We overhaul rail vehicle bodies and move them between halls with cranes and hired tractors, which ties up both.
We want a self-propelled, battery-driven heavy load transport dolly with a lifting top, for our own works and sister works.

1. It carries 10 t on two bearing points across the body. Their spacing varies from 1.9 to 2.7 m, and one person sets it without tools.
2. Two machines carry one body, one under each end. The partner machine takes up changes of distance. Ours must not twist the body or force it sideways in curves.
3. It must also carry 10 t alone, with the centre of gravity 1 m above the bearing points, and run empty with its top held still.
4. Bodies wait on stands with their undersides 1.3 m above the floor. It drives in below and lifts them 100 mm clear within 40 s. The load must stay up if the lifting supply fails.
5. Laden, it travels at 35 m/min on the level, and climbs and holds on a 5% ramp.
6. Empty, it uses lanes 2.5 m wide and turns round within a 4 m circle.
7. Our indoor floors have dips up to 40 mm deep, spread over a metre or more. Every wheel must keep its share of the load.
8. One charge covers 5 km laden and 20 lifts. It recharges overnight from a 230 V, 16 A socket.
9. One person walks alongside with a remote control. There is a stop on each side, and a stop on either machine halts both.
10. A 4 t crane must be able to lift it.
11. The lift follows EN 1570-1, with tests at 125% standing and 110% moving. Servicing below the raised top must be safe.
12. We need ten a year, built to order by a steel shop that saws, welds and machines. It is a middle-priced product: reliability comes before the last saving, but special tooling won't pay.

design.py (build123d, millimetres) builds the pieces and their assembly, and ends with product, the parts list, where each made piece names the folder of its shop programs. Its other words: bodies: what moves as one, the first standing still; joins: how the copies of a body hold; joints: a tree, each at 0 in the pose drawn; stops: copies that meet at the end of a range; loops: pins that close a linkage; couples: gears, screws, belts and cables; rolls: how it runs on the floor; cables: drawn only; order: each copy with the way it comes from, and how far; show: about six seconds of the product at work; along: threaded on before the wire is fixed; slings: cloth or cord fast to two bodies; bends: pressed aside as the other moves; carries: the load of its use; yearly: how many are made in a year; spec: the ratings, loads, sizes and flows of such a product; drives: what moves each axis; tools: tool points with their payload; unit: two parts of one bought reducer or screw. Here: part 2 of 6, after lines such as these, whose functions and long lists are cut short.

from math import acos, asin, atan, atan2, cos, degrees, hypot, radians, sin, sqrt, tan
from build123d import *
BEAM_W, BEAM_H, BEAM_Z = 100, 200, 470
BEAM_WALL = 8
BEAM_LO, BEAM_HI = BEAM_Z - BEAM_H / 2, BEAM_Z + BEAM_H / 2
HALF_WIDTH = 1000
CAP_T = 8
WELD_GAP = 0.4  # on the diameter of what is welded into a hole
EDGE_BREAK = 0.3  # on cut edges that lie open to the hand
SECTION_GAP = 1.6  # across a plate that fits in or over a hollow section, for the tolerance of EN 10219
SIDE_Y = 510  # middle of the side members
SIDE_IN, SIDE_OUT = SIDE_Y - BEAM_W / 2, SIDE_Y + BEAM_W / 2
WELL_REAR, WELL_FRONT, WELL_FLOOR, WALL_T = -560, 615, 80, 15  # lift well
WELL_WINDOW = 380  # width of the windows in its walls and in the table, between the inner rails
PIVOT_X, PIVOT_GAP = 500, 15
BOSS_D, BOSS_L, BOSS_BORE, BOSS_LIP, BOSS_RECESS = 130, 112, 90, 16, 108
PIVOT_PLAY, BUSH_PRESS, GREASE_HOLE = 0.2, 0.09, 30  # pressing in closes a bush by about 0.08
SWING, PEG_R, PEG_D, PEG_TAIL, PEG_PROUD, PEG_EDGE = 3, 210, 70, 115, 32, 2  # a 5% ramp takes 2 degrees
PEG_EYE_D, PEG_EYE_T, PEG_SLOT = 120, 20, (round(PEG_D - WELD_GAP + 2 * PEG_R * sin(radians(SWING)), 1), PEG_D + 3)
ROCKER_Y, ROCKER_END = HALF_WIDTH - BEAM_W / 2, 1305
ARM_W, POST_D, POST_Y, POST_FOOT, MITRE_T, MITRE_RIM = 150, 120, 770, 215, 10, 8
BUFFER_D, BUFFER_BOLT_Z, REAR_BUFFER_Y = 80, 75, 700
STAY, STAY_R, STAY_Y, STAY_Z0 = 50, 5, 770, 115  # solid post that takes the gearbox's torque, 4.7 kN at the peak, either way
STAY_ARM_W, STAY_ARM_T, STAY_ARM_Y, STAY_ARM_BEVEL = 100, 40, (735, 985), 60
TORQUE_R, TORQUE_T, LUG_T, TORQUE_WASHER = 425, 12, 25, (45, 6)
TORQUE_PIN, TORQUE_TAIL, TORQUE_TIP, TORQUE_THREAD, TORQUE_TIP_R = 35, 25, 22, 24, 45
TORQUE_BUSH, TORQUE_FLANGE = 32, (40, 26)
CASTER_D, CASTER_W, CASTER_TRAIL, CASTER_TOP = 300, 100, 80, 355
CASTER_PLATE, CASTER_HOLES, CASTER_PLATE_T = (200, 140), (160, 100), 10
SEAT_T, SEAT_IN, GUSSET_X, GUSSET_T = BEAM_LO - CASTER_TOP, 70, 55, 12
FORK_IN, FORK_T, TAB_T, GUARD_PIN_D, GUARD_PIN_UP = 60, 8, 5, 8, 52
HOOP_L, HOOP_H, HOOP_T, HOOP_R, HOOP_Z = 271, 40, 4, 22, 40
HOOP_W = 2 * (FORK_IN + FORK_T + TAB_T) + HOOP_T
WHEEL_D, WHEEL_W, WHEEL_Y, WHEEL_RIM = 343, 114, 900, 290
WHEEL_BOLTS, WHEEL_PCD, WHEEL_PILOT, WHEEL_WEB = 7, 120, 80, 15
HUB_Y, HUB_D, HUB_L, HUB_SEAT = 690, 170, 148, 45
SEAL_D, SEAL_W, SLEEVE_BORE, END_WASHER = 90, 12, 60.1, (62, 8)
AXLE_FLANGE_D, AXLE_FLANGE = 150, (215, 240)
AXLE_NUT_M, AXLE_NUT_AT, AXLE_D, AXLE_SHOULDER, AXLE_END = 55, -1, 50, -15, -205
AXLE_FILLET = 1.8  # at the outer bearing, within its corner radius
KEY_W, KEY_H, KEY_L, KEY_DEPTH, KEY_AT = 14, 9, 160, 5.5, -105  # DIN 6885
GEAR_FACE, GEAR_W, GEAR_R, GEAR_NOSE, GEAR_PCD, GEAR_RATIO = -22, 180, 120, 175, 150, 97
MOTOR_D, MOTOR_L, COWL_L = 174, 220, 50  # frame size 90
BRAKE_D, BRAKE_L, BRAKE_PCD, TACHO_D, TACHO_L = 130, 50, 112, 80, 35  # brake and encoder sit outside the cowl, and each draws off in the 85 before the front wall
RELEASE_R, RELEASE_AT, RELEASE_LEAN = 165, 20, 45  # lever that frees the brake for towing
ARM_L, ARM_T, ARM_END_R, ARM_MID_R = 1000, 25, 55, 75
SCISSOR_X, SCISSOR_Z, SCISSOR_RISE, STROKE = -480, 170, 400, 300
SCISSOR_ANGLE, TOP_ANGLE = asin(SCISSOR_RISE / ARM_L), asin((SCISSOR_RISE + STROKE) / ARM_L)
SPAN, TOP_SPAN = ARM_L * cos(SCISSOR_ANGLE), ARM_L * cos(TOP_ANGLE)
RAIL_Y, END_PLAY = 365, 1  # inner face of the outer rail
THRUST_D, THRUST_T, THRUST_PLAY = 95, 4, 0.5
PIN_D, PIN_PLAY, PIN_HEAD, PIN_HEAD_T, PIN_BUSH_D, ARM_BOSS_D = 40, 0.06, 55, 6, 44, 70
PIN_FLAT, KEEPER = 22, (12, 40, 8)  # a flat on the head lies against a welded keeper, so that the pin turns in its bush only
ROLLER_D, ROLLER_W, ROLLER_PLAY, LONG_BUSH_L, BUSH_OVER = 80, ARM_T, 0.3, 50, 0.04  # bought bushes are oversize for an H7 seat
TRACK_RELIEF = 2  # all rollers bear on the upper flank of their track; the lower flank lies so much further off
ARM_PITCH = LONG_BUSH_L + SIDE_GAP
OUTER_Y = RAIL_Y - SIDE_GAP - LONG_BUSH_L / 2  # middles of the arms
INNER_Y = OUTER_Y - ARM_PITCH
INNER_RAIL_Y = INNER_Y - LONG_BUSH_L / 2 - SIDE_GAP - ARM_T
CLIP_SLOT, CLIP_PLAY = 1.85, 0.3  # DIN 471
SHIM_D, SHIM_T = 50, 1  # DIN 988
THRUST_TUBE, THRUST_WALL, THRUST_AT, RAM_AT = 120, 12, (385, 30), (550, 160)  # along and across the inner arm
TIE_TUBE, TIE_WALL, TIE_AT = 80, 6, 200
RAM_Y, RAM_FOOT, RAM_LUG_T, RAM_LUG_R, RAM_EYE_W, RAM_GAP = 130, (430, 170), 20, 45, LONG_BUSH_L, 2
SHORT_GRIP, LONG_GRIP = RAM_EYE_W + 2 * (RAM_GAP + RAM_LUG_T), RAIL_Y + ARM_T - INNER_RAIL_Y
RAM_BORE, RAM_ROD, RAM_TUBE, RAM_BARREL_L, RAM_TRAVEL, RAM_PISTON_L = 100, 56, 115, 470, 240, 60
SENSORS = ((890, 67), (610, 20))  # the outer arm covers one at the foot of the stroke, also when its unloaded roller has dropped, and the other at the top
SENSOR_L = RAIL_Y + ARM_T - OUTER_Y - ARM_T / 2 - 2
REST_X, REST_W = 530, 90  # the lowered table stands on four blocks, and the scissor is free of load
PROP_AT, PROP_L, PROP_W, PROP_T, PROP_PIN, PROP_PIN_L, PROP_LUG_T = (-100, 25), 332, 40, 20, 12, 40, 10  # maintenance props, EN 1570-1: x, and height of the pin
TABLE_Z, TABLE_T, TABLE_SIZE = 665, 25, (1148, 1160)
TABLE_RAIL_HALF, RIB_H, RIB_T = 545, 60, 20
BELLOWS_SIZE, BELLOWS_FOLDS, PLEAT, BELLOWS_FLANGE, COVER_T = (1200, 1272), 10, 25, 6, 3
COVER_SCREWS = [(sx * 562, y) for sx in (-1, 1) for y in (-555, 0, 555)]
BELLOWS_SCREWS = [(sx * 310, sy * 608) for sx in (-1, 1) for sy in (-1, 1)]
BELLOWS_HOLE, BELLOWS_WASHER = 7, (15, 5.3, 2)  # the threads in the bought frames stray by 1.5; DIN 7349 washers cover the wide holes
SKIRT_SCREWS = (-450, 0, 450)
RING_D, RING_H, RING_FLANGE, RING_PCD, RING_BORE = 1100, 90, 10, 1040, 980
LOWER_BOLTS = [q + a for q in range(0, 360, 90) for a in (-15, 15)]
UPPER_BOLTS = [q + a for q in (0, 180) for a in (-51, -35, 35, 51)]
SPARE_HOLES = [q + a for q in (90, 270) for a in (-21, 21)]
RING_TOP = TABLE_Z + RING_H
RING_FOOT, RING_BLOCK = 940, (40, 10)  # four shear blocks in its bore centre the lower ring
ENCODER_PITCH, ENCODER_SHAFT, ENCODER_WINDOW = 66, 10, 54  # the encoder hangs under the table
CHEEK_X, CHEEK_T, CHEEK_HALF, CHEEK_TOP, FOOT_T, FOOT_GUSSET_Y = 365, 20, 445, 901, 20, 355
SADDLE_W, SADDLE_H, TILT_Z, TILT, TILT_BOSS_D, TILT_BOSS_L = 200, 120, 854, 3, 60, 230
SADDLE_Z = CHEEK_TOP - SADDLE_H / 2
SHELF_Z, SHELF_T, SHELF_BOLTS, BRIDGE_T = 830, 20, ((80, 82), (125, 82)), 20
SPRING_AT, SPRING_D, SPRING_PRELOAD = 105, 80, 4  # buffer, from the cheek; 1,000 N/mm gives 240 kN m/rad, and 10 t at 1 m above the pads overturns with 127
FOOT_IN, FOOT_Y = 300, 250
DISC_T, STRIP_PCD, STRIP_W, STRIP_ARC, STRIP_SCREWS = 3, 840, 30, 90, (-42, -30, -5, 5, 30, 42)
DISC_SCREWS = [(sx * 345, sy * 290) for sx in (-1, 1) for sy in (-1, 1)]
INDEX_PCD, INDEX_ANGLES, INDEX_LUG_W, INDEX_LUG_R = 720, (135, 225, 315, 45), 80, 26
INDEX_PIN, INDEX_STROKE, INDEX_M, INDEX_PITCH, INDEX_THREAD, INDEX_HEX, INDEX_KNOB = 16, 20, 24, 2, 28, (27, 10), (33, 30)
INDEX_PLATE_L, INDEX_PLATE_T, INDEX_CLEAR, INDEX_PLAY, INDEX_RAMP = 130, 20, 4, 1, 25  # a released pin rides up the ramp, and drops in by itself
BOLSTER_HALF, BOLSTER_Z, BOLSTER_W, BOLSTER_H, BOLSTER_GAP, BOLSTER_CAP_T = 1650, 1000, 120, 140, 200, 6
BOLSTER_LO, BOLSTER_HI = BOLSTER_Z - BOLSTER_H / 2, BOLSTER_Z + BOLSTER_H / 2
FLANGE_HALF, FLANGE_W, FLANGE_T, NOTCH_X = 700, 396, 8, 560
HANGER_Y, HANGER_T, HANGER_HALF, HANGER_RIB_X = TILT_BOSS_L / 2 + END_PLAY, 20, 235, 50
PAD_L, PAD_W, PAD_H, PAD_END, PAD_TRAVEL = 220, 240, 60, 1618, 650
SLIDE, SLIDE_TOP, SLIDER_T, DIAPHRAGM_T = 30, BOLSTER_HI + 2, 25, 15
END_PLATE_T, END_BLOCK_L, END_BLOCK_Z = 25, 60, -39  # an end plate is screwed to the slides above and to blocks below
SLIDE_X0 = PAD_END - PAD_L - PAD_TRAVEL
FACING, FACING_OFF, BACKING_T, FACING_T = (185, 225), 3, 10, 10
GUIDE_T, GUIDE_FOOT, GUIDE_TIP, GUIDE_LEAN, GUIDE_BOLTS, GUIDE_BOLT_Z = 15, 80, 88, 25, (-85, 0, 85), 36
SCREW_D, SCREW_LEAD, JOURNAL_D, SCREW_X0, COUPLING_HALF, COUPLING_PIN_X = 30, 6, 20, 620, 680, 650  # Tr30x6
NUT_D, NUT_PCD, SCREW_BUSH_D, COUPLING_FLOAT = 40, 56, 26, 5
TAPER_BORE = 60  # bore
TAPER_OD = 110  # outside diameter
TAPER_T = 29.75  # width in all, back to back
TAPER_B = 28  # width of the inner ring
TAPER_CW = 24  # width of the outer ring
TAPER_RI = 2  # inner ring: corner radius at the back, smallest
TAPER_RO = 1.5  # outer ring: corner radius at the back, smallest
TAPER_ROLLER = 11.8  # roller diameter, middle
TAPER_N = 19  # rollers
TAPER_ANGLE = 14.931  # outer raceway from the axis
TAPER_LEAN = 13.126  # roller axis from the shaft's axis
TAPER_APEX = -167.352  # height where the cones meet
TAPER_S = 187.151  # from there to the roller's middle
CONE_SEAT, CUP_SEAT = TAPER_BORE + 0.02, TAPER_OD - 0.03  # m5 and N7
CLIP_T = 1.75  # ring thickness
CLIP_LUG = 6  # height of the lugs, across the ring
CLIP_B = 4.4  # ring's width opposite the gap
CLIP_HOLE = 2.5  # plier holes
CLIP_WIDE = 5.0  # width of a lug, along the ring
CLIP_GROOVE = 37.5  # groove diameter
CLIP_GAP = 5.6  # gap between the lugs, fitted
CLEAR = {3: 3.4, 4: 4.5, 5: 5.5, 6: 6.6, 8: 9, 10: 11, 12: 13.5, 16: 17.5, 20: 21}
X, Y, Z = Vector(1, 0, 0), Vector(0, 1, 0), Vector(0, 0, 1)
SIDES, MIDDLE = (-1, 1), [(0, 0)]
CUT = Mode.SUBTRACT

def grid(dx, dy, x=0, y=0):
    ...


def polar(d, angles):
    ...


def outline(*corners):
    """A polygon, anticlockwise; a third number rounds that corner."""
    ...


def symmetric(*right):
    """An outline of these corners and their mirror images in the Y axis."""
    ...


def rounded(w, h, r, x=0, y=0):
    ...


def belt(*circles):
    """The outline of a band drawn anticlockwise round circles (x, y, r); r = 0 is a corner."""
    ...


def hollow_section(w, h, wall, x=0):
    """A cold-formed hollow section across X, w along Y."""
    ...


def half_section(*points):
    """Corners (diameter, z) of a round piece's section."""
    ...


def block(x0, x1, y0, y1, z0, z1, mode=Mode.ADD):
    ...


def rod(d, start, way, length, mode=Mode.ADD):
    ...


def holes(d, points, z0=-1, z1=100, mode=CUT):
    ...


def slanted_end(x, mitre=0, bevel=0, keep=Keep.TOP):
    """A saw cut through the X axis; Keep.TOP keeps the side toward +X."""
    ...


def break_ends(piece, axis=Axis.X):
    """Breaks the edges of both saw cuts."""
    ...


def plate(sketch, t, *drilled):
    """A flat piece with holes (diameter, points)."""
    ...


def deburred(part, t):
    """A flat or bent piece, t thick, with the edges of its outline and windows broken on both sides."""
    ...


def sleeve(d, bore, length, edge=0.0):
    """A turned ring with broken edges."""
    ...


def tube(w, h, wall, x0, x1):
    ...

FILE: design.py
STAY_ARM_SPAN = STAY_ARM_Y[0] - ROCKER_Y, STAY_ARM_Y[1] - ROCKER_Y - STAY_ARM_T / 2 * tan(radians(STAY_ARM_BEVEL))


def make_stay_arm():
    """x runs outward from the middle of the rocker."""
    with BuildPart() as arm:
        block(STAY_ARM_SPAN[0], BEAM_W, -STAY_ARM_W / 2, STAY_ARM_W / 2, -STAY_ARM_T / 2, STAY_ARM_T / 2)
        slanted_end(STAY_ARM_SPAN[1], bevel=STAY_ARM_BEVEL, keep=Keep.BOTTOM)
        break_ends(arm)
        holes(GREASE_HOLE, MIDDLE, -STAY_ARM_T, STAY_ARM_T)
    return arm.part


def make_stay_lug():
    back = PIVOT_X - STAY / 2 - TORQUE_R
    return plate(outline((-25, -25, 6), (back, -25), (back, 25), (-25, 25, 6)), LUG_T, (TORQUE_BUSH, MIDDLE))


CROSS_BEAM_HOLES = [(8, (sx * REAR_BUFFER_Y, BEAM_W / 2, sz * BUFFER_BOLT_Z), -Y) for sx in SIDES for sz in SIDES]


def make_cross_beam():
    with BuildPart() as beam:
        extrude(hollow_section(BEAM_W, BEAM_H, BEAM_WALL, -HALF_WIDTH), amount=2 * HALF_WIDTH)
        rod(BOSS_D, (0, -BEAM_W, 0), Y, 2 * BEAM_W, CUT)
        rod(PEG_EYE_D, (PEG_R, 0, 0), -Y, BEAM_W, CUT)
        holes(GREASE_HOLE, MIDDLE, -BEAM_H, 0)  # for the grease gun
        for d, mouth, way in CROSS_BEAM_HOLES:
            rod(d, mouth, way, BEAM_WALL + 1, CUT)
    return beam.part


THROUGH_HOLES, BLIND_HOLES = ([(s * CASTER_HOLES[0] / 2, sy * CASTER_HOLES[1] / 2) for s in SIDES] for sy in SIDES)


def make_caster_seat():
    return plate(rounded(CASTER_PLATE[0], BEAM_W + SEAT_IN, 5, 0, (BEAM_W - SEAT_IN) / 2), SEAT_T, (CLEAR[12], THROUGH_HOLES), (12, BLIND_HOLES))


def make_caster_gusset():
    return plate(outline((0, 0), (62, 0), (62, 10), (12, 182), (0, 182)), GUSSET_T)


def make_buffer():
    half = BEAM_W / 2 - 2
    with BuildPart() as buffer:
        extrude(outline((-half, 0), (half, 0), (half, 14), (20, BUFFER_D, 12), (-20, BUFFER_D, 12), (-half, 14)), amount=BEAM_H / 2, both=True)
        extrude(outline((-28, 14), (28, 14), (22, 34), (-22, 34)), amount=BEAM_H / 2, both=True, mode=CUT)
        extrude(outline((-17, 44), (17, 44), (6, 66), (-6, 66)), amount=BEAM_H / 2, both=True, mode=CUT)
        for s in SIDES:
            rod(CLEAR[8], (0, 0, s * BUFFER_BOLT_Z), Y, 20, CUT)
            rod(28, (0, 14, s * BUFFER_BOLT_Z), Y, BUFFER_D, CUT)
    return buffer.part


# ---------------------------------------------------------------- casters; the origin is the middle of the top face
AXLE_AT = (-CASTER_TRAIL, CASTER_D / 2 - CASTER_TOP)


def make_caster_top():
    with BuildPart() as top:
        extrude(rounded(*CASTER_PLATE, 10), amount=-CASTER_PLATE_T)
        holes(CLEAR[12], grid(*CASTER_HOLES), -20, 1)
        revolve(half_section((0, -CASTER_PLATE_T), (120, -CASTER_PLATE_T), (120, -18), (50, -18), (50, -26), (76, -26), (76, -34), (0, -34)), Axis.Z)
    return top.part


def make_caster_fork():
    x, z = AXLE_AT
    out = FORK_IN + FORK_T
    with BuildPart() as fork:
        extrude(Plane.XY.offset(-52) * rounded(156, 2 * out + 4, 4, -12), amount=10)
        holes(130, MIDDLE, -42, -18.1, Mode.ADD)
        revolve(half_section((0, -18), (50.1, -18), (50.1, -25.9), (76.1, -25.9), (76.1, -34.1), (0, -34.1)), Axis.Z, mode=CUT)
        leg = belt((x, z, 30), (62, -80, 0), (62, -52, 0), (-86, -52, 0))
        for y in (-FORK_IN, out):
            extrude(Plane.XZ.offset(-y) * leg, amount=FORK_T)
        block(54, 62, -FORK_IN, FORK_IN, -76, -52)
        rod(30, (x, -FORK_IN, z), Y, 2 * FORK_IN)
        for d, at in ((20.2, (x, z)), (GUARD_PIN_D, (x, z + GUARD_PIN_UP)), (9, (x + 12, z + 112))):
            rod(d, (at[0], -out, at[1]), Y, 2 * out, CUT)
    return fork.part


def rim_rib(rim):
    """The rib that keys a tread to its rim."""
    return half_section((rim - 2, -15), (rim + 8, -15), (rim + 8, 15), (rim - 2, 15))


def make_caster_wheel():
    half, rim = CASTER_W / 2, CASTER_D - 36
    face = [(30.1, FORK_IN - 0.3), (76, FORK_IN - 0.3), (84, 10), (rim - 44, 10), (rim - 20, half), (rim, half)]
    with BuildPart() as wheel:
        revolve(half_section(*[(d, -z) for d, z in face], *reversed(face)), Axis.Z)
        revolve(rim_rib(rim), Axis.Z)
    return wheel.part


def tread(d, rim, width):
    with BuildPart() as tyre:
        revolve(half_section((rim, -width / 2), (d - 10, -width / 2), (d, 5 - width / 2), (d, width / 2 - 5), (d - 10, width / 2), (rim, width / 2)), Axis.Z)
    return tyre.part


def make_caster_tread():
    with BuildPart() as tyre:
        add(tread(CASTER_D, CASTER_D - 36, CASTER_W))
        revolve(rim_rib(CASTER_D - 36), Axis.Z, mode=CUT)
    return tyre.part


def make_foot_guard():
    with BuildPart() as guard:
        extrude(rounded(HOOP_L + HOOP_T, HOOP_W + HOOP_T, HOOP_R + HOOP_T / 2), amount=HOOP_H / 2, both=True)
        extrude(rounded(HOOP_L - HOOP_T, HOOP_W - HOOP_T, HOOP_R - HOOP_T / 2), amount=HOOP_H / 2, both=True, mode=CUT)
    return guard.part


def make_guard_tab():
    foot = HOOP_Z - CASTER_D / 2
    return plate(outline((-34, foot), (34, foot), (34, 80, 33), (-34, 80, 33)), TAB_T, (CLEAR[20], MIDDLE), (GUARD_PIN_D, [(0, GUARD_PIN_UP)]))


def make_guard_pin():
    return sleeve(GUARD_PIN_D, 5, 14)


# ---------------------------------------------------------------- travel drive; z runs outward from the hub's inner face
WHEEL_AT = WHEEL_Y - HUB_Y
WHEEL_HOLES = polar(WHEEL_PCD, [8 + k * 360 / WHEEL_BOLTS for k in range(WHEEL_BOLTS)])
CONE_IN, CONE_OUT = HUB_SEAT - TAPER_T, HUB_L - HUB_SEAT + TAPER_T
AXLE_THREAD = 45
AXLE_SECTION = [(0, AXLE_END), (AXLE_D - 2.02, AXLE_END), (AXLE_D - 0.02, AXLE_END + 1), (AXLE_D - 0.02, AXLE_SHOULDER), (AXLE_NUT_M - 3, AXLE_SHOULDER), (AXLE_NUT_M, AXLE_SHOULDER + 1.5),
                (AXLE_NUT_M, 0), (AXLE_NUT_M - 3, 0), (AXLE_NUT_M - 3, 5), (TAPER_BORE - 2, 5), (CONE_SEAT, 6), (CONE_SEAT, CONE_OUT), (SEAL_D - 3, CONE_OUT), (SEAL_D, CONE_OUT + 1.5),
                (SEAL_D, AXLE_FLANGE[0]), (AXLE_FLANGE_D, AXLE_FLANGE[0]), (AXLE_FLANGE_D, AXLE_FLANGE[1]), (WHEEL_PILOT - 0.1, AXLE_FLANGE[1]), (WHEEL_PILOT - 0.1, AXLE_FLANGE[1] + 11),
                (WHEEL_PILOT - 2.1, AXLE_FLANGE[1] + 12), (0, AXLE_FLANGE[1] + 12)]


def keyway(length, width, z, x):
    with BuildSketch(Plane.YZ.offset(x)) as slot:
        with Locations((0, z)):
            SlotOverall(length, width, rotation=90)
    return slot.sketch


def make_axle():
    with BuildPart() as axle:
        revolve(half_section(*AXLE_SECTION), Axis.Z)
        fillet(axle.edges().filter_by(GeomType.CIRCLE).filter_by_position(Axis.Z, CONE_OUT - 0.1, CONE_OUT + 0.1).sort_by(SortBy.RADIUS)[0], AXLE_FILLET)
        holes(16, WHEEL_HOLES, *AXLE_FLANGE)
        holes(16, MIDDLE, AXLE_END, AXLE_END + AXLE_THREAD)
        extrude(keyway(KEY_L, KEY_W, KEY_AT, AXLE_D / 2 - KEY_DEPTH), amount=KEY_H, mode=CUT)
    return axle.part


def make_axle_key():
    with BuildPart() as key:
        extrude(keyway(KEY_L, KEY_W, KEY_AT, AXLE_D / 2 - KEY_DEPTH), amount=KEY_H)
    return key.part


def make_taper_outer_ring():
    slope = tan(radians(TAPER_ANGLE))
    with BuildPart() as ring:
        Cylinder(TAPER_OD / 2, TAPER_CW, align=(Align.CENTER, Align.CENTER, Align.MIN))
        fillet(ring.edges().filter_by(GeomType.CIRCLE).sort_by(Axis.Z)[0], TAPER_RO)
        Cone(0.04 - TAPER_APEX * slope, 0.04 + (TAPER_CW - TAPER_APEX) * slope, TAPER_CW, align=(Align.CENTER, Align.CENTER, Align.MIN), mode=Mode.SUBTRACT)
    return ring.part


def make_taper_inner_ring():
    half = radians(TAPER_ANGLE - TAPER_LEAN)  # the roller's own taper
    slope = tan(radians(TAPER_LEAN) - half)
    long = 0.68 * TAPER_B
    low, high = TAPER_T - 0.87 * TAPER_B, TAPER_T - 0.19 * TAPER_B  # the raceway lies between two ribs
    r_low, r_high = (low - TAPER_APEX) * slope + 0.05, (high - TAPER_APEX) * slope + 0.05
    cage = (TAPER_BORE + TAPER_OD) / 4 + 0.2 * TAPER_ROLLER
    flare = 0.41 * TAPER_B * tan(radians(TAPER_LEAN))
    with BuildPart() as ring:
        with Locations((0, 0, (low + high) / 2)):
            Cone(cage - flare, cage + flare, 0.82 * TAPER_B)
            Cone(cage - flare - 0.12 * TAPER_ROLLER, cage + flare - 0.12 * TAPER_ROLLER, 0.82 * TAPER_B, mode=Mode.SUBTRACT)
        with Locations(*[Rot(0, 0, 360 * k / TAPER_N) * Pos(0, 0, TAPER_APEX) * Rot(0, TAPER_LEAN, 0) * Pos(0, 0, TAPER_S) for k in range(TAPER_N)]):
            Cone((TAPER_S - long / 2) * tan(half), (TAPER_S + long / 2) * tan(half), long)
        with BuildSketch(Plane.XZ):
            Polygon((TAPER_BORE / 2, TAPER_T - TAPER_B), (r_low + 0.12 * TAPER_ROLLER, TAPER_T - TAPER_B), (r_low + 0.12 * TAPER_ROLLER, low), (r_low, low), (r_high, high),
                    (r_high + 0.35 * TAPER_ROLLER, high), (r_high + 0.35 * TAPER_ROLLER, TAPER_T), (TAPER_BORE / 2, TAPER_T), align=None)
        revolve(axis=Axis.Z)
        fillet(ring.edges().filter_by(GeomType.CIRCLE).group_by(Axis.Z)[-1].sort_by(SortBy.RADIUS)[0], TAPER_RI)
    return ring.part


def make_shaft_seal():
    with BuildPart() as seal:
        revolve(half_section((SEAL_D + 3, 0), (TAPER_OD, 0), (TAPER_OD, SEAL_W), (TAPER_OD - 4, SEAL_W), (TAPER_OD - 4, 2.5), (SEAL_D + 7, 2.5), (SEAL_D + 5, 9), (SEAL_D, 8), (SEAL_D, 6)), Axis.Z)
    return seal.part


def make_seal_sleeve():
    return sleeve(SEAL_D, SLEEVE_BORE, CONE_IN - AXLE_NUT_AT, 1)


def make_axle_nut():
    with BuildPart() as nut:
        add(sleeve(75, AXLE_NUT_M, 11))
        with PolarLocations(37.5, 4):
            Box(6, 7, 30, mode=CUT)
    return nut.part


def make_end_washer():
    return sleeve(END_WASHER[0], CLEAR[16], END_WASHER[1], 0.5)


def make_wheel_centre():
    a, b = WHEEL_AT - WHEEL_W / 2, WHEEL_AT + WHEEL_W / 2
    back, front = AXLE_FLANGE[1], AXLE_FLANGE[1] + WHEEL_WEB
    with BuildPart() as centre:
        revolve(half_section((WHEEL_PILOT, back), (WHEEL_RIM - 50, back), (WHEEL_RIM - 30, a), (WHEEL_RIM, a), (WHEEL_RIM, b), (WHEEL_RIM - 40, b), (WHEEL_RIM - 64, front), (WHEEL_PILOT, front)), Axis.Z)
        holes(CLEAR[16], WHEEL_HOLES, back, front)
    return centre.part


def make_wheel_tread():
    return tread(WHEEL_D, WHEEL_RIM, WHEEL_W)


GEAR_MID, GEAR_BACK = GEAR_FACE - GEAR_W / 2, GEAR_FACE - GEAR_W
GEAR_HOLES = polar(GEAR_PCD, [22.5 + 45 * k for k in range(8)])
MOTOR_END = GEAR_NOSE + MOTOR_L
BRAKE_X, TACHO_X = MOTOR_END + COWL_L, MOTOR_END + COWL_L + BRAKE_L


def make_gear_case():
    with BuildPart() as case:
        extrude(Plane.XY.offset(GEAR_BACK) * belt((0, 0, GEAR_R), (GEAR_NOSE, -90, 0), (GEAR_NOSE, 90, 0)), amount=GEAR_W)
        extrude(Plane.XY.offset(GEAR_BACK + 20) * belt((0, 0, GEAR_R - 10), (GEAR_NOSE - 12, -80, 0), (GEAR_NOSE - 12, 80, 0)), amount=GEAR_W - 40, mode=CUT)
        holes(70.1, MIDDLE, GEAR_BACK, GEAR_FACE)
        holes(12, GEAR_HOLES, GEAR_FACE - 18, GEAR_FACE)
        rod(24.1, (GEAR_NOSE - 20, 0, GEAR_MID), X, 20, CUT)
    return case.part


def make_gear_output():
    end = AXLE_END + THRUST_PLAY
    with BuildPart() as output:
        holes(70, MIDDLE, end, AXLE_SHOULDER, Mode.ADD)
        holes(90, MIDDLE, GEAR_BACK + 20.1, GEAR_FACE - 20.1, Mode.ADD)
        holes(196, MIDDLE, GEAR_MID - 20, GEAR_MID + 20, Mode.ADD)
        holes(AXLE_D, MIDDLE, end, AXLE_SHOULDER)
        block(0, AXLE_D / 2 + 3.8, -KEY_W / 2, KEY_W / 2, end, AXLE_SHOULDER, CUT)
    return output.part


def make_motor_stator():
    with BuildPart() as stator:
        with BuildSketch(Plane.YZ.offset(GEAR_NOSE)):
            with Locations((0, GEAR_MID)):
                Circle(MOTOR_D * 0.44)
                with PolarLocations(MOTOR_D * 0.45, 24):
                    Rectangle(MOTOR_D * 0.1, 4)
        extrude(amount=MOTOR_L)
        for x in (GEAR_NOSE, MOTOR_END - 14):
            rod(MOTOR_D + 2, (x, 0, GEAR_MID), X, 14)
        block(GEAR_NOSE + 70, GEAR_NOSE + 170, -49, 49, GEAR_MID - 134, GEAR_MID - 70)
        rod(24.1, (GEAR_NOSE, 0, GEAR_MID), X, MOTOR_L, CUT)
        rod(83, (GEAR_NOSE + 45, 0, GEAR_MID), X, MOTOR_L - 90, CUT)
    return stator.part


def make_motor_rotor():
    with BuildPart() as rotor:
        rod(24, (120, 0, GEAR_MID), X, TACHO_X + TACHO_L - 5 - 120)
        rod(44, (98.2, 0, GEAR_MID), X, 40)
        rod(82, (GEAR_NOSE + 45.2, 0, GEAR_MID), X, MOTOR_L - 90.4)
        rod(140, (MOTOR_END + 6, 0, GEAR_MID), X, 20)  # fan
    return rotor.part


def make_motor_brake():
    with BuildPart() as brake:
        add(sleeve(BRAKE_D, 24.4, BRAKE_L, 1))
        holes(10, polar(BRAKE_PCD, (30, 150, 270)), BRAKE_L, BRAKE_L + 6, Mode.ADD)  # heads of the screws that hold it to the cowl
        rod(10, (0, BRAKE_D / 2 - 4, RELEASE_AT), Y, RELEASE_R + 4 - BRAKE_D / 2)
        rod(20, (0, RELEASE_R - 30, RELEASE_AT), Y, 30)
    return brake.part


def make_motor_encoder():
    with BuildPart() as encoder:
        add(sleeve(TACHO_D, 0, TACHO_L, 1))
        holes(24.4, MIDDLE, 0, TACHO_L - 3)
    return encoder.part


def make_motor_cowl():
    with BuildPart() as cowl:
        add(sleeve(MOTOR_D, 0, COWL_L))
        fillet(cowl.edges().group_by(Axis.Z)[-1], 6)
        holes(MOTOR_D - 8, MIDDLE, 0, COWL_L - 8)
        holes(26, MIDDLE)
        with Locations((0, 0, COWL_L)):
            with PolarLocations(MOTOR_D / 2, 30):  # the fan draws its air round the brake
                Box(MOTOR_D - BRAKE_D - 2, 8, 36, mode=CUT)
    return cowl.part


def make_torque_arm():
    arm = plate(belt((0, 0, 98), (TORQUE_R, 0, TORQUE_TIP_R)), TORQUE_T, (100, MIDDLE), (CLEAR[12], GEAR_HOLES), (TORQUE_TAIL, [(TORQUE_R, 0)]))
    return deburred(arm, TORQUE_T)


STAY_LUG_Y = STAY_Y - 8
TORQUE_LUG_AT = STAY_LUG_Y - HUB_Y - GEAR_FACE - TORQUE_T
TORQUE_PIN_L = TORQUE_LUG_AT + LUG_T + TORQUE_FLANGE[1]
TORQUE_PIN_SECTION = [(0, -TORQUE_T), (TORQUE_TAIL - WELD_GAP - 2, -TORQUE_T), (TORQUE_TAIL - WELD_GAP, 1 - TORQUE_T), (TORQUE_TAIL - WELD_GAP, 0), (TORQUE_PIN, 0), (TORQUE_PIN, TORQUE_LUG_AT - 3),
                      (TORQUE_TIP - 0.1, TORQUE_LUG_AT - 3), (TORQUE_TIP - 0.1, TORQUE_PIN_L - 1), (TORQUE_TIP - 2.1, TORQUE_PIN_L), (0, TORQUE_PIN_L)]


def make_torque_pin():
    with BuildPart() as pin:
        revolve(half_section(*TORQUE_PIN_SECTION), Axis.Z)
        holes(10, MIDDLE, TORQUE_PIN_L - TORQUE_THREAD, TORQUE_PIN_L)
    return pin.part


def make_torque_bush():
    d, high = TORQUE_FLANGE
    with BuildPart() as bush:
        revolve(half_section((TORQUE_TIP, -LUG_T), (TORQUE_BUSH, -LUG_T), (TORQUE_BUSH, 0), (d, 0), (d, high), (TORQUE_TIP, high)), Axis.Z)
    return bush.part


def make_torque_washer():
    return sleeve(TORQUE_WASHER[0], CLEAR[10], TORQUE_WASHER[1], 1)


# ---------------------------------------------------------------- scissor lift
ARM_ENDS, ARM_MIDDLE = [(0, 0), (ARM_L, 0)], [(ARM_L / 2, 0)]
SLOT_FROM, SLOT_TO = round(TOP_SPAN) - 20, round(SPAN) + 10  # the rollers reach neither end: the table lands on its blocks, and the cylinders run out
RAIL_HOLES = [(x, 15) for x in (90, 350, 560, 1000)]  # for the tie rods that hold the four rails of a frame in line while it is welded and its tracks are milled
TRACK_W, TRACK_Y = ROLLER_D + TRACK_RELIEF, -TRACK_RELIEF / 2


def on_inner_arm(point, angle=SCISSOR_ANGLE):
    u, v = point
    return SCISSOR_X + u * cos(angle) - v * sin(angle), SCISSOR_Z + u * sin(angle) + v * cos(angle)


def ram_length(angle):
    x, z = on_inner_arm(RAM_AT, angle)
    return hypot(x - RAM_FOOT[0], z - RAM_FOOT[1])


RAM_L = ram_length(SCISSOR_ANGLE)
RAM_STROKE = ram_length(TOP_ANGLE) - RAM_L


def lift_rail(blank):
    with BuildPart() as rail:
        add(blank)
        holes(PIN_D, MIDDLE)
        holes(CLEAR[8], RAIL_HOLES)
        with BuildSketch():
            with Locations(((SLOT_FROM + SLOT_TO) / 2, TRACK_Y)):
                SlotCenterToCenter(SLOT_TO - SLOT_FROM, TRACK_W)
        extrude(amount=ARM_T, mode=CUT)
    return rail.part


def make_base_rail():
    x0, x1, low = WELL_REAR - SCISSOR_X, WELL_FRONT - SCISSOR_X, WELL_FLOOR - SCISSOR_Z
    shape = outline((x0, low), (x1, low), (x1, 100), (620, 100, 20), (540, 40, 20), (160, 40, 20), (80, 100, 20), (x0, 100))
    return lift_rail(deburred(plate(shape, ARM_T, (12, SENSORS)), ARM_T))


def make_table_rail():
    x0, x1, top = -TABLE_RAIL_HALF - SCISSOR_X, TABLE_RAIL_HALF - SCISSOR_X, TABLE_Z - TABLE_T - SCISSOR_Z - SCISSOR_RISE
    shape = outline((x0, -60, 20), (60, -60, 20), (110, -10, 20), (510, -10, 20), (600, -100, 20), (x1, -100, 30), (x1, top), (x0, top))
    return lift_rail(plate(shape, ARM_T))


def make_table_rib():
    return plate(rounded(2 * (RAIL_Y + ARM_T), RIB_H, 2), RIB_T)


def make_base_tube():
    return tube(THRUST_TUBE, THRUST_TUBE, THRUST_WALL, -INNER_RAIL_Y, INNER_RAIL_Y)


def make_base_lug():
    face = WELL_FRONT - THRUST_TUBE - RAM_FOOT[0]
    return plate(belt((0, 0, RAM_LUG_R), (face, -72, 0), (face, 12, 0)), RAM_LUG_T, (PIN_D, MIDDLE))


def make_inner_arm():
    u, v = THRUST_AT
    shape = belt((0, 0, ARM_END_R), (ARM_L / 2, 0, ARM_MID_R), (ARM_L, 0, ARM_END_R), (u + 50, v + 50, 30), (u - 50, v + 50, 30))
    return plate(shape, ARM_T, (ARM_BOSS_D + WELD_GAP, ARM_ENDS + ARM_MIDDLE))


def make_outer_arm():
    shape = belt((0, 0, ARM_END_R), (ARM_L / 2, 0, ARM_MID_R), (ARM_L, 0, ARM_END_R), (ARM_L / 2, 0, ARM_MID_R))
    return plate(shape, ARM_T, (ARM_BOSS_D + WELD_GAP, ARM_ENDS + ARM_MIDDLE))


ARM_BOSS_L = LONG_BUSH_L + ARM_PITCH


def make_arm_boss():
    return sleeve(ARM_BOSS_D, PIN_BUSH_D, ARM_BOSS_L, 0.8)


def make_short_boss():
    return sleeve(ARM_BOSS_D, PIN_BUSH_D, LONG_BUSH_L, 0.8)


def make_pin_spacer():
    return sleeve(PIN_HEAD, PIN_D + WELD_GAP, ARM_PITCH, 0.8)


def make_thrust_washer():
    """It is wider than the rollers' slots, so it guides an arm's end between the rails."""
    return sleeve(THRUST_D, PIN_D + WELD_GAP, THRUST_T)


def make_pin_keeper():
    return plate(rounded(*KEEPER[:2], 2), KEEPER[2])


def make_thrust_tube():
    return tube(THRUST_TUBE, THRUST_TUBE, THRUST_WALL, ARM_T / 2 - INNER_Y, INNER_Y - ARM_T / 2)


def make_tie_tube():
    return tube(TIE_TUBE, TIE_TUBE, TIE_WALL, ARM_T / 2 - OUTER_Y, OUTER_Y - ARM_T / 2)


def make_cylinder_lug():
    """A fork that is welded to three flats of the thrust tube, clear of its corners."""
    (u, v), half = THRUST_AT, THRUST_TUBE / 2
    with BuildPart() as lug:
        add(plate(belt((u - 35, v - 78, 12), (u + half, v - 55, 35), (*RAM_AT, RAM_LUG_R), (u - 35, v + 82, 12)), RAM_LUG_T, (PIN_D, [RAM_AT])))
        extrude(rounded(2 * THRUST_TUBE, THRUST_TUBE + SECTION_GAP, 12, u - half, v), amount=RAM_LUG_T, mode=CUT)
    return lug.part


REST_H = TABLE_Z - TABLE_T - BEAM_HI - COVER_T


def make_rest_block():
    return plate(rounded(REST_W, REST_H, 3), ARM_T)


PROP_HOLE = PROP_PIN + 0.5


def make_service_prop():
    """It lies along x. Swung up, it stands on its heel with its weight past the pin."""
    r = PROP_AT[1]
    top = PROP_W - 10
    shape = outline((-r, 3 - r, r - 3), (r, 3 - r), (2 * r, -10), (PROP_L - 60, -10), (PROP_L - 45, -r), (PROP_L - 25, -r), (PROP_L, -10), (PROP_L, top, 3), (-r, top))
    return plate(shape, PROP_T, (PROP_HOLE, MIDDLE))


def make_prop_lug():
    r = PROP_AT[1]
    return plate(belt((-r, -r, 0), (r, -r, 0), (0, 0, 18)), PROP_LUG_T, (PROP_PIN, MIDDLE))


def make_prop_pin():
    return sleeve(PROP_PIN, 7.5, PROP_PIN_L)


def pin_section(grip):
    """A headed pin with a circlip groove; z = 0 is under the head."""
    d, groove = PIN_D - PIN_PLAY, grip + SHIM_T + CLIP_PLAY
    return [(0, -PIN_HEAD_T), (PIN_HEAD - 2, -PIN_HEAD_T), (PIN_HEAD, 1 - PIN_HEAD_T), (PIN_HEAD, 0), (d, 0), (d, groove), (CLIP_GROOVE, groove), (CLIP_GROOVE, groove + CLIP_SLOT),
            (d, groove + CLIP_SLOT), (d, groove + 6), (d - 2, groove + 7), (0, groove + 7)]


def lift_pin(grip):
    with BuildPart() as pin:
        revolve(half_section(*pin_section(grip)), Axis.Z)
        block(PIN_FLAT, PIN_HEAD, -PIN_HEAD, PIN_HEAD, -PIN_HEAD_T, 0, CUT)
    return pin.part

def make_long_pin():
    return lift_pin(LONG_GRIP)


def make_short_pin():
    return lift_pin(SHORT_GRIP)


def make_clip_ring():
    inner = CLIP_GROOVE / 2  # it sits on the groove's floor
    across = CLIP_GAP / 2 + CLIP_WIDE / 2  # from the middle to a plier hole
    with BuildPart() as ring:
        with BuildSketch() as flat:
            with Locations((0, 0.2 * CLIP_B)):
                Circle(inner + 0.8 * CLIP_B)  # off centre: the ring thins towards its lugs
            with Locations((-across, -0.6 * inner), (across, -0.6 * inner)):
                Rectangle(CLIP_WIDE, inner + CLIP_LUG, align=(Align.CENTER, Align.MAX))
            Circle(inner + CLIP_LUG, mode=Mode.INTERSECT)
            Circle(inner, mode=Mode.SUBTRACT)
            Rectangle(CLIP_GAP, inner + 2 * CLIP_LUG, align=(Align.CENTER, Align.MAX), mode=Mode.SUBTRACT)
            fillet(flat.vertices(), 0.15 * CLIP_B)
            down = sqrt((inner + CLIP_LUG - CLIP_HOLE) ** 2 - across**2)
            with Locations((-across, -down), (across, -down)):
                Circle(CLIP_HOLE / 2, mode=Mode.SUBTRACT)  # for the pliers
        extrude(amount=CLIP_T)
    return ring.part


def make_shim():
    return sleeve(SHIM_D, PIN_D + 0.06, SHIM_T)


def make_roller():
    return sleeve(ROLLER_D - ROLLER_PLAY, PIN_BUSH_D, ROLLER_W, 0.8)


def make_long_bush():
    return sleeve(PIN_BUSH_D + BUSH_OVER, PIN_D, LONG_BUSH_L)


def make_short_bush():
    return sleeve(PIN_BUSH_D + BUSH_OVER, PIN_D, ARM_T)


def ram_eye(x):
    rod(80, (x, -RAM_EYE_W / 2, 0), Y, RAM_EYE_W)
    rod(PIN_BUSH_D, (x, -RAM_EYE_W / 2, 0), Y, RAM_EYE_W, CUT)


def make_ram_barrel():
    with BuildPart() as barrel:
        block(0, 56, -RAM_EYE_W / 2, RAM_EYE_W / 2, -36, 36)
        ram_eye(0)
        rod(RAM_TUBE, (56, 0, 0), X, RAM_BARREL_L - 56)
        block(110, 180, -30, 30, 50, 95)  # port block with hose-burst valve
        rod(RAM_BORE, (90, 0, 0), X, RAM_TRAVEL + RAM_PISTON_L, CUT)
        rod(RAM_ROD + 0.1, (90, 0, 0), X, RAM_BARREL_L, CUT)
    return barrel.part


def make_ram_rod():
    piston = 111  # the cylinder is 21 short of closed with the table down
    with BuildPart() as ram:
        rod(RAM_BORE - 0.1, (piston, 0, 0), X, RAM_PISTON_L)
        rod(RAM_ROD, (piston, 0, 0), X, RAM_L - 90 - piston)
        block(RAM_L - 91, RAM_L, -RAM_EYE_W / 2, RAM_EYE_W / 2, -30, 30)
        ram_eye(RAM_L)
    return ram.part


def make_lift_sensor():
    with BuildPart() as sensor:
        rod(12, (0, 0, ARM_T), -Z, SENSOR_L)
        with BuildSketch(Plane.XY.offset(ARM_T)):
            RegularPolygon(8.5, 6, major_radius=False)
        extrude(amount=4)
        rod(11, (0, 0, ARM_T), Z, 25)
    return sensor.part


# ---------------------------------------------------------------- table, bellows, slewing ring
LOWER_HOLES, UPPER_HOLES = polar(RING_PCD, LOWER_BOLTS), polar(RING_PCD, UPPER_BOLTS)
ENCODER_HOLES = grid(ENCODER_PITCH, ENCODER_PITCH)


def make_table():
    with BuildPart() as table:
        add(plate(rounded(*TABLE_SIZE, 6), TABLE_T, (16, LOWER_HOLES), (6, COVER_SCREWS), (5, ENCODER_HOLES), (ENCODER_WINDOW, MIDDLE)))
        for s in SIDES:  # windows
            extrude(rounded(330, WELL_WINDOW, 90, s * 225), amount=TABLE_T, mode=CUT)
    return table.part


def make_table_cover():
    return deburred(plate(rounded(*BELLOWS_SIZE, 3), COVER_T, (RING_D + 6, MIDDLE), (CLEAR[6], COVER_SCREWS), (BELLOWS_HOLE, BELLOWS_SCREWS)), COVER_T)


def make_bellows_base():
    with BuildPart() as base:
        add(plate(rounded(*BELLOWS_SIZE, 3), COVER_T, (BELLOWS_HOLE, BELLOWS_SCREWS), (CLEAR[6], [(x, s * SIDE_Y) for x in SKIRT_SCREWS for s in SIDES])))
        extrude(rounded(-2 * WELL_REAR, 2 * SIDE_IN, 20), amount=COVER_T, mode=CUT)
    return base.part


BELLOWS_H = TABLE_Z - BEAM_HI - COVER_T


def make_bellows():
    (length, width), cloth = BELLOWS_SIZE, 3  # the cloth's width on the level
    step = (BELLOWS_H - 2 * BELLOWS_FLANGE) / (2 * BELLOWS_FOLDS)
    with BuildPart() as bellows:
        for inset, mode in ((0, Mode.ADD), (cloth, CUT)):
            for k in range(2 * BELLOWS_FOLDS + 1):
                with BuildSketch(Plane.XY.offset(BELLOWS_FLANGE + k * step)):
                    drawn = 2 * (inset + (PLEAT - cloth) * (k % 2))
                    Rectangle(length - drawn, width - drawn)
            loft(ruled=True, mode=mode)
    return bellows.part


def make_bellows_frame():
    with BuildPart() as frame:
        add(plate(rounded(*BELLOWS_SIZE, 0.5), BELLOWS_FLANGE, (5, BELLOWS_SCREWS)))
        extrude(rounded(BELLOWS_SIZE[0] - 2 * PLEAT, TABLE_SIZE[1] + 20, 2), amount=BELLOWS_FLANGE, mode=CUT)
    return frame.part


def make_bellows_washer():
    return sleeve(*BELLOWS_WASHER)


def make_lower_ring():
    race = RING_BORE + 4
    with BuildPart() as ring:
        revolve(half_section((RING_FOOT, 0), (RING_D, 0), (RING_D, RING_FLANGE), (1004, RING_FLANGE), (race, 22), (race, 48), (race + 12, 50), (race + 12, 58), (race, 60), (race, 72), (956, 72), (956, 14), (RING_FOOT, RING_FLANGE)), Axis.Z)
        holes(CLEAR[16], LOWER_HOLES)
    return ring.part


def make_upper_ring():
    race, under = RING_BORE + 4.2, RING_H - RING_FLANGE
    with BuildPart() as ring:
        revolve(half_section((race, 32), (1008, 32), (1008, under), (RING_D, under), (RING_D, RING_H), (RING_BORE, RING_H), (RING_BORE, under), (race, under), (race, 60.1), (race + 12, 58.1), (race + 12, 49.9), (race, 47.9)), Axis.Z)
        holes(CLEAR[16], UPPER_HOLES + polar(RING_PCD, SPARE_HOLES), under, RING_H)
    return ring.part


def make_ring_block():
    return sleeve(RING_BLOCK[0], 0, RING_BLOCK[1])


def make_ring_nipple():
    with BuildPart() as nipple:
        revolve(half_section((0, 0), (13, 0), (13, 5), (8, 6), (8, 9), (11, 10), (11, 15), (7, 17), (0, 17)), Axis.Z)
    return nipple.part


# The coupling takes 3.2 of offset; the clearances of ring, feet, disc and encoder add up to 2.6.
ENCODER_PLUG, ENCODER_TIP, LOOP_COUPLING, COUPLING_GRIP, SPINDLE_L = (45, 0, -40), 30, (48, 48), 12, 80
SPINDLE_FOOT = ENCODER_TIP + LOOP_COUPLING[1] - 2 * COUPLING_GRIP


def make_slew_encoder():
    with BuildPart() as encoder:
        extrude(rounded(80, 80, 6), amount=-6)
        holes(CLEAR[5], ENCODER_HOLES, -6, 0)
        rod(58, (0, 0, 0), -Z, 70)
        rod(16, ENCODER_PLUG, -X, ENCODER_PLUG[0])
        revolve(half_section((0, -20), (16, -20), (16, -10), (ENCODER_SHAFT + 0.05, -10), (ENCODER_SHAFT + 0.05, 0), (0, 0)), Axis.Z, mode=CUT)
    return encoder.part


def make_encoder_shaft():
    with BuildPart() as shaft:
        revolve(half_section((0, -19.9), (15.8, -19.9), (15.8, -10.1), (ENCODER_SHAFT - 0.02, -10.1), (ENCODER_SHAFT - 0.02, ENCODER_TIP), (0, ENCODER_TIP)), Axis.Z)
    return shaft.part


def make_encoder_coupling():
    d, length = LOOP_COUPLING
    with BuildPart() as coupling:
        for z in (0, length - COUPLING_GRIP):
            rod(22, (0, 0, z), Z, COUPLING_GRIP)
        for turn, z in ((0, COUPLING_GRIP - 3), (90, length / 2 - 1)):  # two crossed loops
            side = Rot(0, 0, turn) * Plane.XZ.location * Pos(0, z + 8)
            extrude(side * (rounded(d - 2, 16, 7) - rounded(d - 6, 12, 5)), amount=6, both=True)
        for z in (0, length - COUPLING_GRIP):
            rod(ENCODER_SHAFT, (0, 0, z), Z, COUPLING_GRIP, CUT)
    return coupling.part


def make_encoder_spindle():
    return sleeve(ENCODER_SHAFT - 0.02, 0, SPINDLE_L, 0.5)


# ---------------------------------------------------------------- turntable
def make_cheek():
    top = CHEEK_TOP - RING_TOP
    right = [(225, 4), (245, FOOT_T), (CHEEK_HALF, FOOT_T), (CHEEK_HALF, 95), (360, top)]
    return deburred(plate(symmetric(*right), CHEEK_T), CHEEK_T)


FOOT_HOLES = UPPER_HOLES[2:4]


def make_foot():
    return plate(outline((FOOT_IN, FOOT_Y), (452, FOOT_Y), (452, 340), (420, 452), (FOOT_IN, 452)), FOOT_T, (CLEAR[16], FOOT_HOLES), (6, DISC_SCREWS[-1:]))


def make_cheek_flange():
    return plate(rounded(CHEEK_X - FOOT_IN, 2 * FOOT_Y, 2), FOOT_T)


def make_foot_gusset():
    return plate(outline((0, 0), (50, 0), (50, 8), (10, 90), (0, 90)), GUSSET_T)


def make_saddle():
    with BuildPart() as saddle:
        extrude(hollow_section(SADDLE_W, SADDLE_H, BEAM_WALL, -CHEEK_X), amount=2 * CHEEK_X)
        rod(TILT_BOSS_D, (0, -SADDLE_W, TILT_Z - SADDLE_Z), Y, 2 * SADDLE_W, CUT)
    return saddle.part


def make_tilt_boss():
    with BuildPart() as boss:
        add(sleeve(TILT_BOSS_D, PIN_BUSH_D, TILT_BOSS_L, 0.8))
        add(sleeve(TILT_BOSS_D, PIN_BUSH_D - 2, TILT_BOSS_L - 2 * LONG_BUSH_L).moved(Pos(0, 0, LONG_BUSH_L)))  # shoulders for the bushes
    return boss.part


def make_shelf():
    return plate(outline((0, 55), (150, 55), (150, 115), (95, 190, 30), (0, 190)), SHELF_T, (CLEAR[10], SHELF_BOLTS))


def make_shelf_gusset():
    return plate(outline((0, -68), (35, -68), (100, -22), (100, 0), (0, 0)), GUSSET_T)


BRIDGE_HOLES = [(x, s * y) for x, y in SHELF_BOLTS for s in SIDES]


def make_bridge():
    return plate(rounded(90, 210, 4, SPRING_AT), BRIDGE_T, (CLEAR[10], BRIDGE_HOLES), (12, [(SPRING_AT, 0)]))


SPRING_H = BOLSTER_LO - FLANGE_T - SHELF_Z + SPRING_PRELOAD  # free length; the bolts of the bridge draw it up against the bolster


def make_tilt_buffer():
    with BuildPart() as buffer:
        add(sleeve(SPRING_D, 0, SPRING_H))
        fillet(buffer.edges().group_by(Axis.Z)[-1], 8)
        rod(12, (0, 0, 0), -Z, BRIDGE_T)
    return buffer.part


STRIP_HOLES = polar(STRIP_PCD, [side + a for side in (90, 270) for a in STRIP_SCREWS])
INDEX_AT = polar(INDEX_PCD, INDEX_ANGLES)[0]


def make_ring_disc():
    with BuildPart() as disc:
        add(sleeve(RING_BORE - 6, DISC_HUB_D + WELD_GAP, DISC_T, EDGE_BREAK))
        holes(CLEAR[6], DISC_SCREWS)
        holes(CLEAR[5], STRIP_HOLES)
        holes(INDEX_M + 4, [INDEX_AT])
    return disc.part


def make_disc_strip():
    with BuildPart() as strip:
        with BuildSketch():
            SlotArc(CenterArc((0, 0), STRIP_PCD / 2, 90 - STRIP_ARC / 2, STRIP_ARC, mode=Mode.PRIVATE), STRIP_W)
        extrude(amount=CAP_T)
        holes(5, STRIP_HOLES[:len(STRIP_SCREWS)])
    return strip.part


INDEX_SEAT = RING_TOP + FOOT_T
INDEX_PLATE_H = INDEX_SEAT - INDEX_THREAD - INDEX_CLEAR - TABLE_Z


def make_index_lug():
    back = -FOOT_IN - INDEX_AT[0]
    return plate(belt((0, 0, INDEX_LUG_R), (back, INDEX_LUG_W / 2, 0), (back, -INDEX_LUG_W / 2, 0)), FOOT_T, (INDEX_M, MIDDLE))


def make_index_plate():
    half, notch, top, low = INDEX_PLATE_L / 2, (INDEX_PIN + INDEX_PLAY) / 2, INDEX_PLATE_H, INDEX_PLATE_H - INDEX_STROKE
    crest = half - INDEX_STROKE / tan(radians(INDEX_RAMP))
    return plate(symmetric((half, 0), (half, low), (crest, top), (notch, top, 1), (notch, low, 2)), INDEX_PLATE_T)


def make_index_body():
    flats, high = INDEX_HEX
    with BuildPart() as body:
        Cylinder(INDEX_M / 2, INDEX_THREAD, align=(Align.CENTER, Align.CENTER, Align.MAX))
        chamfer(body.edges().group_by(Axis.Z)[0], 1)
        with BuildSketch():
            RegularPolygon(flats / 2, 6, major_radius=False)
        extrude(amount=high)
        holes(INDEX_PIN + 0.05, MIDDLE, -INDEX_THREAD, 0)
        holes(INDEX_PIN / 2 + 0.1, MIDDLE)
    return body.part


def make_index_plunger():
    tip, foot, (knob, high) = -INDEX_THREAD - INDEX_STROKE, INDEX_HEX[1], INDEX_KNOB
    pin = [(0, tip), (INDEX_PIN - 3, tip), (INDEX_PIN, tip + 1.5), (INDEX_PIN, -INDEX_STROKE), (INDEX_PIN / 2, -INDEX_STROKE), (INDEX_PIN / 2, foot)]
    with BuildPart() as plunger:
        revolve(half_section(*pin, (22, foot), (20, foot + high - 14), (knob, foot + high - 10), (knob, foot + high), (0, foot + high)), Axis.Z)
        fillet(plunger.edges().group_by(Axis.Z)[-1], 5)
    return plunger.part


DISC_HUB_D, DISC_HUB_L, DISC_HUB_UNDER, DISC_HUB_FUNNEL, SET_SCREW_Z = 26, 32, 12, 4.5, 24


def make_disc_hub():
    with BuildPart() as hub:
        add(sleeve(DISC_HUB_D, ENCODER_SHAFT, DISC_HUB_L, 0.5))
        revolve(half_section((0, 0), (ENCODER_SHAFT + 2 * DISC_HUB_FUNNEL, 0), (ENCODER_SHAFT, DISC_HUB_FUNNEL), (0, DISC_HUB_FUNNEL)), Axis.Z, mode=CUT)  # leads the spindle in
        rod(4, (0, 0, SET_SCREW_Z), -Y, DISC_HUB_D, CUT)
    return hub.part


TILT_GRIP, TILT_THREAD = 2 * (HANGER_Y + HANGER_T), 38
TILT_PIN_L = TILT_GRIP + END_PLAY
TILT_PIN_SECTION = [(0, -PIN_HEAD_T), (PIN_HEAD - 2, -PIN_HEAD_T), (PIN_HEAD, 1 - PIN_HEAD_T), (PIN_HEAD, 0), (PIN_D - PIN_PLAY, 0), (PIN_D - PIN_PLAY, TILT_PIN_L - 1), (PIN_D - PIN_PLAY - 2, TILT_PIN_L), (0, TILT_PIN_L)]


def make_tilt_pin():
    with BuildPart() as pin:
        revolve(half_section(*TILT_PIN_SECTION), Axis.Z)
        holes(16, MIDDLE, TILT_PIN_L - TILT_THREAD, TILT_PIN_L)
    return pin.part


# ---------------------------------------------------------------- bolster and pads
def make_bolster_tube():
    return tube(BOLSTER_W, BOLSTER_H, BEAM_WALL, BOLSTER_CAP_T - BOLSTER_HALF, BOLSTER_HALF - BOLSTER_CAP_T)


def make_bolster_cap():
    return plate(rounded(BOLSTER_W, BOLSTER_H, 2 * BEAM_WALL), BOLSTER_CAP_T)


def make_top_flange():
    with BuildPart() as flange:
        extrude(rounded(2 * FLANGE_HALF, FLANGE_W, 4), amount=FLANGE_T)
        for s in SIDES:
            extrude(rounded(2 * (FLANGE_HALF - NOTCH_X), BOLSTER_GAP, 10, s * FLANGE_HALF), amount=FLANGE_T, mode=CUT)
    return deburred(flange.part, FLANGE_T)


def make_bottom_flange():
    return plate(rounded(2 * FLANGE_HALF, FLANGE_W, 4), FLANGE_T)


def make_diaphragm():
    return plate(rounded(BOLSTER_GAP, BOLSTER_H, 2), DIAPHRAGM_T, (80, MIDDLE))


HANGER_TOP = BOLSTER_LO - FLANGE_T - TILT_Z


def make_hanger():
    return plate(belt((0, 0, 46), (HANGER_HALF, HANGER_TOP - 6, 0), (HANGER_HALF, HANGER_TOP, 0), (-HANGER_HALF, HANGER_TOP, 0), (-HANGER_HALF, HANGER_TOP - 6, 0)), HANGER_T, (PIN_D, MIDDLE))


def make_hanger_rib():
    return plate(outline((0, -88), (6, -88), (58, -6), (58, 0), (0, 0)), MITRE_T)


SLIDE_THREAD = 28


def tapped_bar(length):
    with BuildPart() as bar:
        block(-length, 0, -SLIDE / 2, SLIDE / 2, -SLIDE / 2, SLIDE / 2)
        rod(12, (0, 0, 0), -X, SLIDE_THREAD, CUT)
    return bar.part


def make_slide():
    return tapped_bar(PAD_END - SLIDE_X0)


def make_end_block():
    return tapped_bar(END_BLOCK_L)


SLIDE_Y, SLIDE_Z = (BOLSTER_GAP - SLIDE) / 2, SLIDE_TOP - SLIDE / 2
END_PLATE_HOLES = [(s * SLIDE_Y, z) for z in (SLIDE_Z - BOLSTER_Z, END_BLOCK_Z) for s in SIDES]


def make_end_plate():
    return plate(rounded(BOLSTER_GAP - 2, 132, 3, 0, 5), END_PLATE_T, (SCREW_BUSH_D, MIDDLE), (CLEAR[12], END_PLATE_HOLES))


def make_screw_bush():
    with BuildPart() as bush:
        revolve(half_section((JOURNAL_D, -3), (32, -3), (32, 0), (SCREW_BUSH_D + BUSH_OVER, 0), (SCREW_BUSH_D + BUSH_OVER, 17), (JOURNAL_D, 17)), Axis.Z)
    return bush.part


def make_screw_washer():
    return sleeve(NUT_D, JOURNAL_D + WELD_GAP, THRUST_T)


PAD_THREAD, BACKING_HOLES = 26, [(0, s * 50) for s in SIDES]  # the backing is screwed on from below
PAD_HOLES = [(x - FACING_OFF, y) for x, y in BACKING_HOLES]


def make_pad():
    with BuildPart() as pad:
        block(-PAD_L / 2, PAD_L / 2, -PAD_W / 2, PAD_W / 2, 0, PAD_H)
        break_ends(pad)
        for y in GUIDE_BOLTS:
            rod(10, (PAD_L / 2, y, GUIDE_BOLT_Z), -X, PAD_THREAD, CUT)
        holes(CLEAR[8], PAD_HOLES)
    return pad.part


NUT_HOLES = polar(NUT_PCD, (45, 135, 225, 315))


def make_slider():
    top, tongue, wing = SLIDE_TOP - BOLSTER_Z, BOLSTER_GAP / 2 - SLIDE - END_PLAY, BOLSTER_GAP / 2 - 6
    under = top - SLIDE - END_PLAY
    right = [(42, -42, 10), (42, under - 20, 5), (wing, under - 20), (wing, under), (tongue, under), (tongue, top)]
    return plate(symmetric(*right), SLIDER_T, (NUT_D, MIDDLE), (6, NUT_HOLES))


def make_backing():
    return plate(rounded(*FACING, 8), BACKING_T, (8, BACKING_HOLES))


def make_facing():
    return plate(rounded(*FACING, 8), FACING_T)
